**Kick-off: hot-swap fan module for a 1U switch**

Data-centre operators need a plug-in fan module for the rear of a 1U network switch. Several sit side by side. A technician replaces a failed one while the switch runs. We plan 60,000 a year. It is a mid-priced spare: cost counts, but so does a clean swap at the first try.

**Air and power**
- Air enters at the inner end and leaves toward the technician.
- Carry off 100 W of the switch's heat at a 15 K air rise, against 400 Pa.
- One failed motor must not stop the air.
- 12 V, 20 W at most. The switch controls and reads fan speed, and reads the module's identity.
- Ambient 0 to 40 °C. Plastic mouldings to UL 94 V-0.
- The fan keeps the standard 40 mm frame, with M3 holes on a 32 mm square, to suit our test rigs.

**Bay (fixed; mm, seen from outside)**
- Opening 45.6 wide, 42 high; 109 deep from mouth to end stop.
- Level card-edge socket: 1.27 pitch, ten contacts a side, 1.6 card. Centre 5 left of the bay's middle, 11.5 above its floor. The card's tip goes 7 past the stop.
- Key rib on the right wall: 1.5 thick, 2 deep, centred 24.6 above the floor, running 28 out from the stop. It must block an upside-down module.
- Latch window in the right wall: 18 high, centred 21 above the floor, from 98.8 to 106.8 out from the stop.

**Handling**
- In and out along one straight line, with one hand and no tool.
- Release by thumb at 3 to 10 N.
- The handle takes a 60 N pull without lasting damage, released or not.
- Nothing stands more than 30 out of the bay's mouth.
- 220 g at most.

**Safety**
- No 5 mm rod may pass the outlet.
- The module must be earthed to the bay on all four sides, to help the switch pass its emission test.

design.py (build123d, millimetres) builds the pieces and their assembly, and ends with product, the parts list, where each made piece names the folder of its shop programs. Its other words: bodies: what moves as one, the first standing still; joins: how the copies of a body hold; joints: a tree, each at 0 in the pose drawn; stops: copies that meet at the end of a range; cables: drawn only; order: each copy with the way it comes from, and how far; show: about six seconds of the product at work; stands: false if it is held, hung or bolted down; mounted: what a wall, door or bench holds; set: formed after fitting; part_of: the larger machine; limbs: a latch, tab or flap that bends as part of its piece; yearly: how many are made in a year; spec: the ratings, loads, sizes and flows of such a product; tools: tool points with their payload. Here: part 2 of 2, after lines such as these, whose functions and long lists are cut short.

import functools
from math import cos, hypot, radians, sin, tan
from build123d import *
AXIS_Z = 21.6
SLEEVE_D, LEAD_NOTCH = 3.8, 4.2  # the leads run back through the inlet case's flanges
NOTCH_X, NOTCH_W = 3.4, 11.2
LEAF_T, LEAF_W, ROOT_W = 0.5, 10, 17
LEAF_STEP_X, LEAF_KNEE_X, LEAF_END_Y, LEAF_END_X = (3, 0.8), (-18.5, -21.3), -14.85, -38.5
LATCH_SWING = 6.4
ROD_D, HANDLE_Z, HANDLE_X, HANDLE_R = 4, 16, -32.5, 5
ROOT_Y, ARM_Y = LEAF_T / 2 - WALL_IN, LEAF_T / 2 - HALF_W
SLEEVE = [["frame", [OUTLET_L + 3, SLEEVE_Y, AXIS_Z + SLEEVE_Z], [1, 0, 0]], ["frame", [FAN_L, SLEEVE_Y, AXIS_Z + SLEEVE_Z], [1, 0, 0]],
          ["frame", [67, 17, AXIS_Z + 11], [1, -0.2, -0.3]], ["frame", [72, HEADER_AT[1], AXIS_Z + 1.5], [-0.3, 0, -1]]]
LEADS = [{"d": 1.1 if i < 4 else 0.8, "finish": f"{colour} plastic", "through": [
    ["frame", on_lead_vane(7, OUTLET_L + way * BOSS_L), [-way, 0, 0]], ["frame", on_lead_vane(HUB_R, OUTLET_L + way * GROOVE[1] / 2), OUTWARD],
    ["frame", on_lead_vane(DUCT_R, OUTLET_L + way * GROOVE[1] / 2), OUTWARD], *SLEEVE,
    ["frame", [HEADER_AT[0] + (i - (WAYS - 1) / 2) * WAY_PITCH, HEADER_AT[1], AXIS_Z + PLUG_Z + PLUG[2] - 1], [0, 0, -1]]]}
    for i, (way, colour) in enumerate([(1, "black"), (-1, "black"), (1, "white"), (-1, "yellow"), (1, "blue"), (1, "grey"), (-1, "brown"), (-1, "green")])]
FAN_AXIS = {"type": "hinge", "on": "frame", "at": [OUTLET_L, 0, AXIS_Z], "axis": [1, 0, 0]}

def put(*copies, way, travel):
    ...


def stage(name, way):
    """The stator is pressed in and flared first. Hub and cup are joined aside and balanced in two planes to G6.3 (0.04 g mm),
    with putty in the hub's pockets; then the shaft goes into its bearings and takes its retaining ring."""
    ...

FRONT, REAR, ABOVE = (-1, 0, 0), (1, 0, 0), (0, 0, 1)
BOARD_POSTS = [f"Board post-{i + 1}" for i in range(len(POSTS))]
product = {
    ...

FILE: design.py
    "bodies": {"frame": ["Tray-1"], "inlet rotor": ["Inlet motor rotor-1", "Inlet impeller-1"], "outlet rotor": ["Outlet motor rotor-1", "Outlet impeller-1"]},

    "joins": [
        ["Release tab-1", "Latch leaf-1", "snap"],
        *[[f"Cap rivet-{i}", "Tray-1", "stake"] for i in range(1, 5)], *[[f"Leaf rivet-{i}", "Tray-1", "stake"] for i in (1, 2)],
        ["Inlet case-1", "Outlet case-1", "press"],
        *[[f"{stage} motor stator-1", f"{stage} case-1", how] for stage in ("Inlet", "Outlet") for how in ("press", "stake")],
        ["Inlet impeller-1", "Inlet motor rotor-1", "glue"], ["Outlet impeller-1", "Outlet motor rotor-1", "glue"],
        *[[post, other, "snap"] for post in BOARD_POSTS for other in ("Tray-1", "Board-1")],
        ["Header-1", "Board-1", "solder"],
        ["Plug-1", "Header-1", "press"],  # its contacts and friction lock hold it, and it unplugs by hand
        ["Top gasket-1", "Grille cap-1", "glue"], ["Bottom gasket-1", "Grille cap-1", "glue"],
        ["Far gasket-1", "Grille cap-1", "glue"], ["Wall gasket-1", "Tray-1", "glue"],
        ["Airflow label-1", "Outlet case-1", "glue"], ["Top label-1", "Inlet case-1", "glue"], ["Serial label-1", "Tray-1", "glue"],
    ],
    "joints": [{"name": "inlet fan", "moves": "inlet rotor", **FAN_AXIS}, {"name": "outlet fan", "moves": "outlet rotor", **FAN_AXIS}],
    "limbs": [{"name": "latch", "of": "Latch leaf-1", "box": [[LEAF_END_X - 1, -26, -ROOT_W / 2], [NOTCH_X, -12, ROOT_W / 2]],
               "at": [NOTCH_X, ROOT_Y, 0], "axis": [0, 0, -1], "range": [0, LATCH_SWING], "with": ["Release tab-1"]}],
    "stops": [{"joint": "latch", "at": LATCH_SWING, "between": ["latch", "Grille cap-1"]}],
    "cables": [*LEADS, {"d": SLEEVE_D, "finish": "black rubber", "through": SLEEVE}],
    "order": [
        {"group": "fan", "steps": [stage("Outlet", FRONT), stage("Inlet", REAR), {"put": ["@Outlet stage"]},
                                   put("@Inlet stage", way=REAR, travel=15)]},  # the leads lie in their grooves before the cases close
        {"group": "front", "steps": [{"put": ["Grille cap-1"]}, put("Handle-1", way=FRONT, travel=10),
                                     put("Handle screw-1", "Handle screw-2", way=REAR, travel=40)]},
        {"group": "release", "steps": [{"put": ["Latch leaf-1"]}, put("Release tab-1", way=FRONT, travel=20)]},
        {"group": "card", "steps": [{"put": ["Board-1"]}, put("Header-1", way=ABOVE, travel=10)]},
        {"put": ["Tray-1"]},
        put("@front", way=FRONT, travel=20),
        put("@release", way=FRONT, travel=50),
        put("Cap rivet-1", "Cap rivet-2", "Leaf rivet-1", "Leaf rivet-2", way=(0, 1, 0), travel=8),
        put("Cap rivet-3", "Cap rivet-4", way=(0, -1, 0), travel=8),
        put("@fan", way=ABOVE, travel=50),
        put(*[f"Fan screw-{i}" for i in range(1, 5)], way=REAR, travel=100),
        put(*BOARD_POSTS, way=ABOVE, travel=50),
        put("@card", way=ABOVE, travel=40),
        put("Plug-1", way=ABOVE, travel=30),
        put("Top gasket-1", "Airflow label-1", "Top label-1", way=ABOVE, travel=10),
        put("Bottom gasket-1", way=(0, 0, -1), travel=10),
        put("Wall gasket-1", "Serial label-1", way=(0, -1, 0), travel=10),
        put("Far gasket-1", way=(0, 1, 0), travel=10),
    ],
    "show": [{"move": {"latch": LATCH_SWING}, "seconds": 1}, {"move": {"latch": 0}, "seconds": 0.6},
             {"move": {"inlet fan": 1800, "outlet fan": -1530}, "seconds": 4.4, "steady": True}],
    "spec": {
        "volts": 12, "watts": 18, "grams": 185,
        "mates": [["Outlet case-1", "fan 40"]],
        "swap": {"pull": [-1, 0, 0], "grip": "Handle-1", "release": "latch", "tools": False},
        "air": {"in": [1, 0, 0], "watts": 100, "rise": 15},
        "loads": [{"on": "Handle-1", "newtons": 60, "way": [-1, 0, 0], "at": [HANDLE_X, 0, AXIS_Z]}],
    },
}
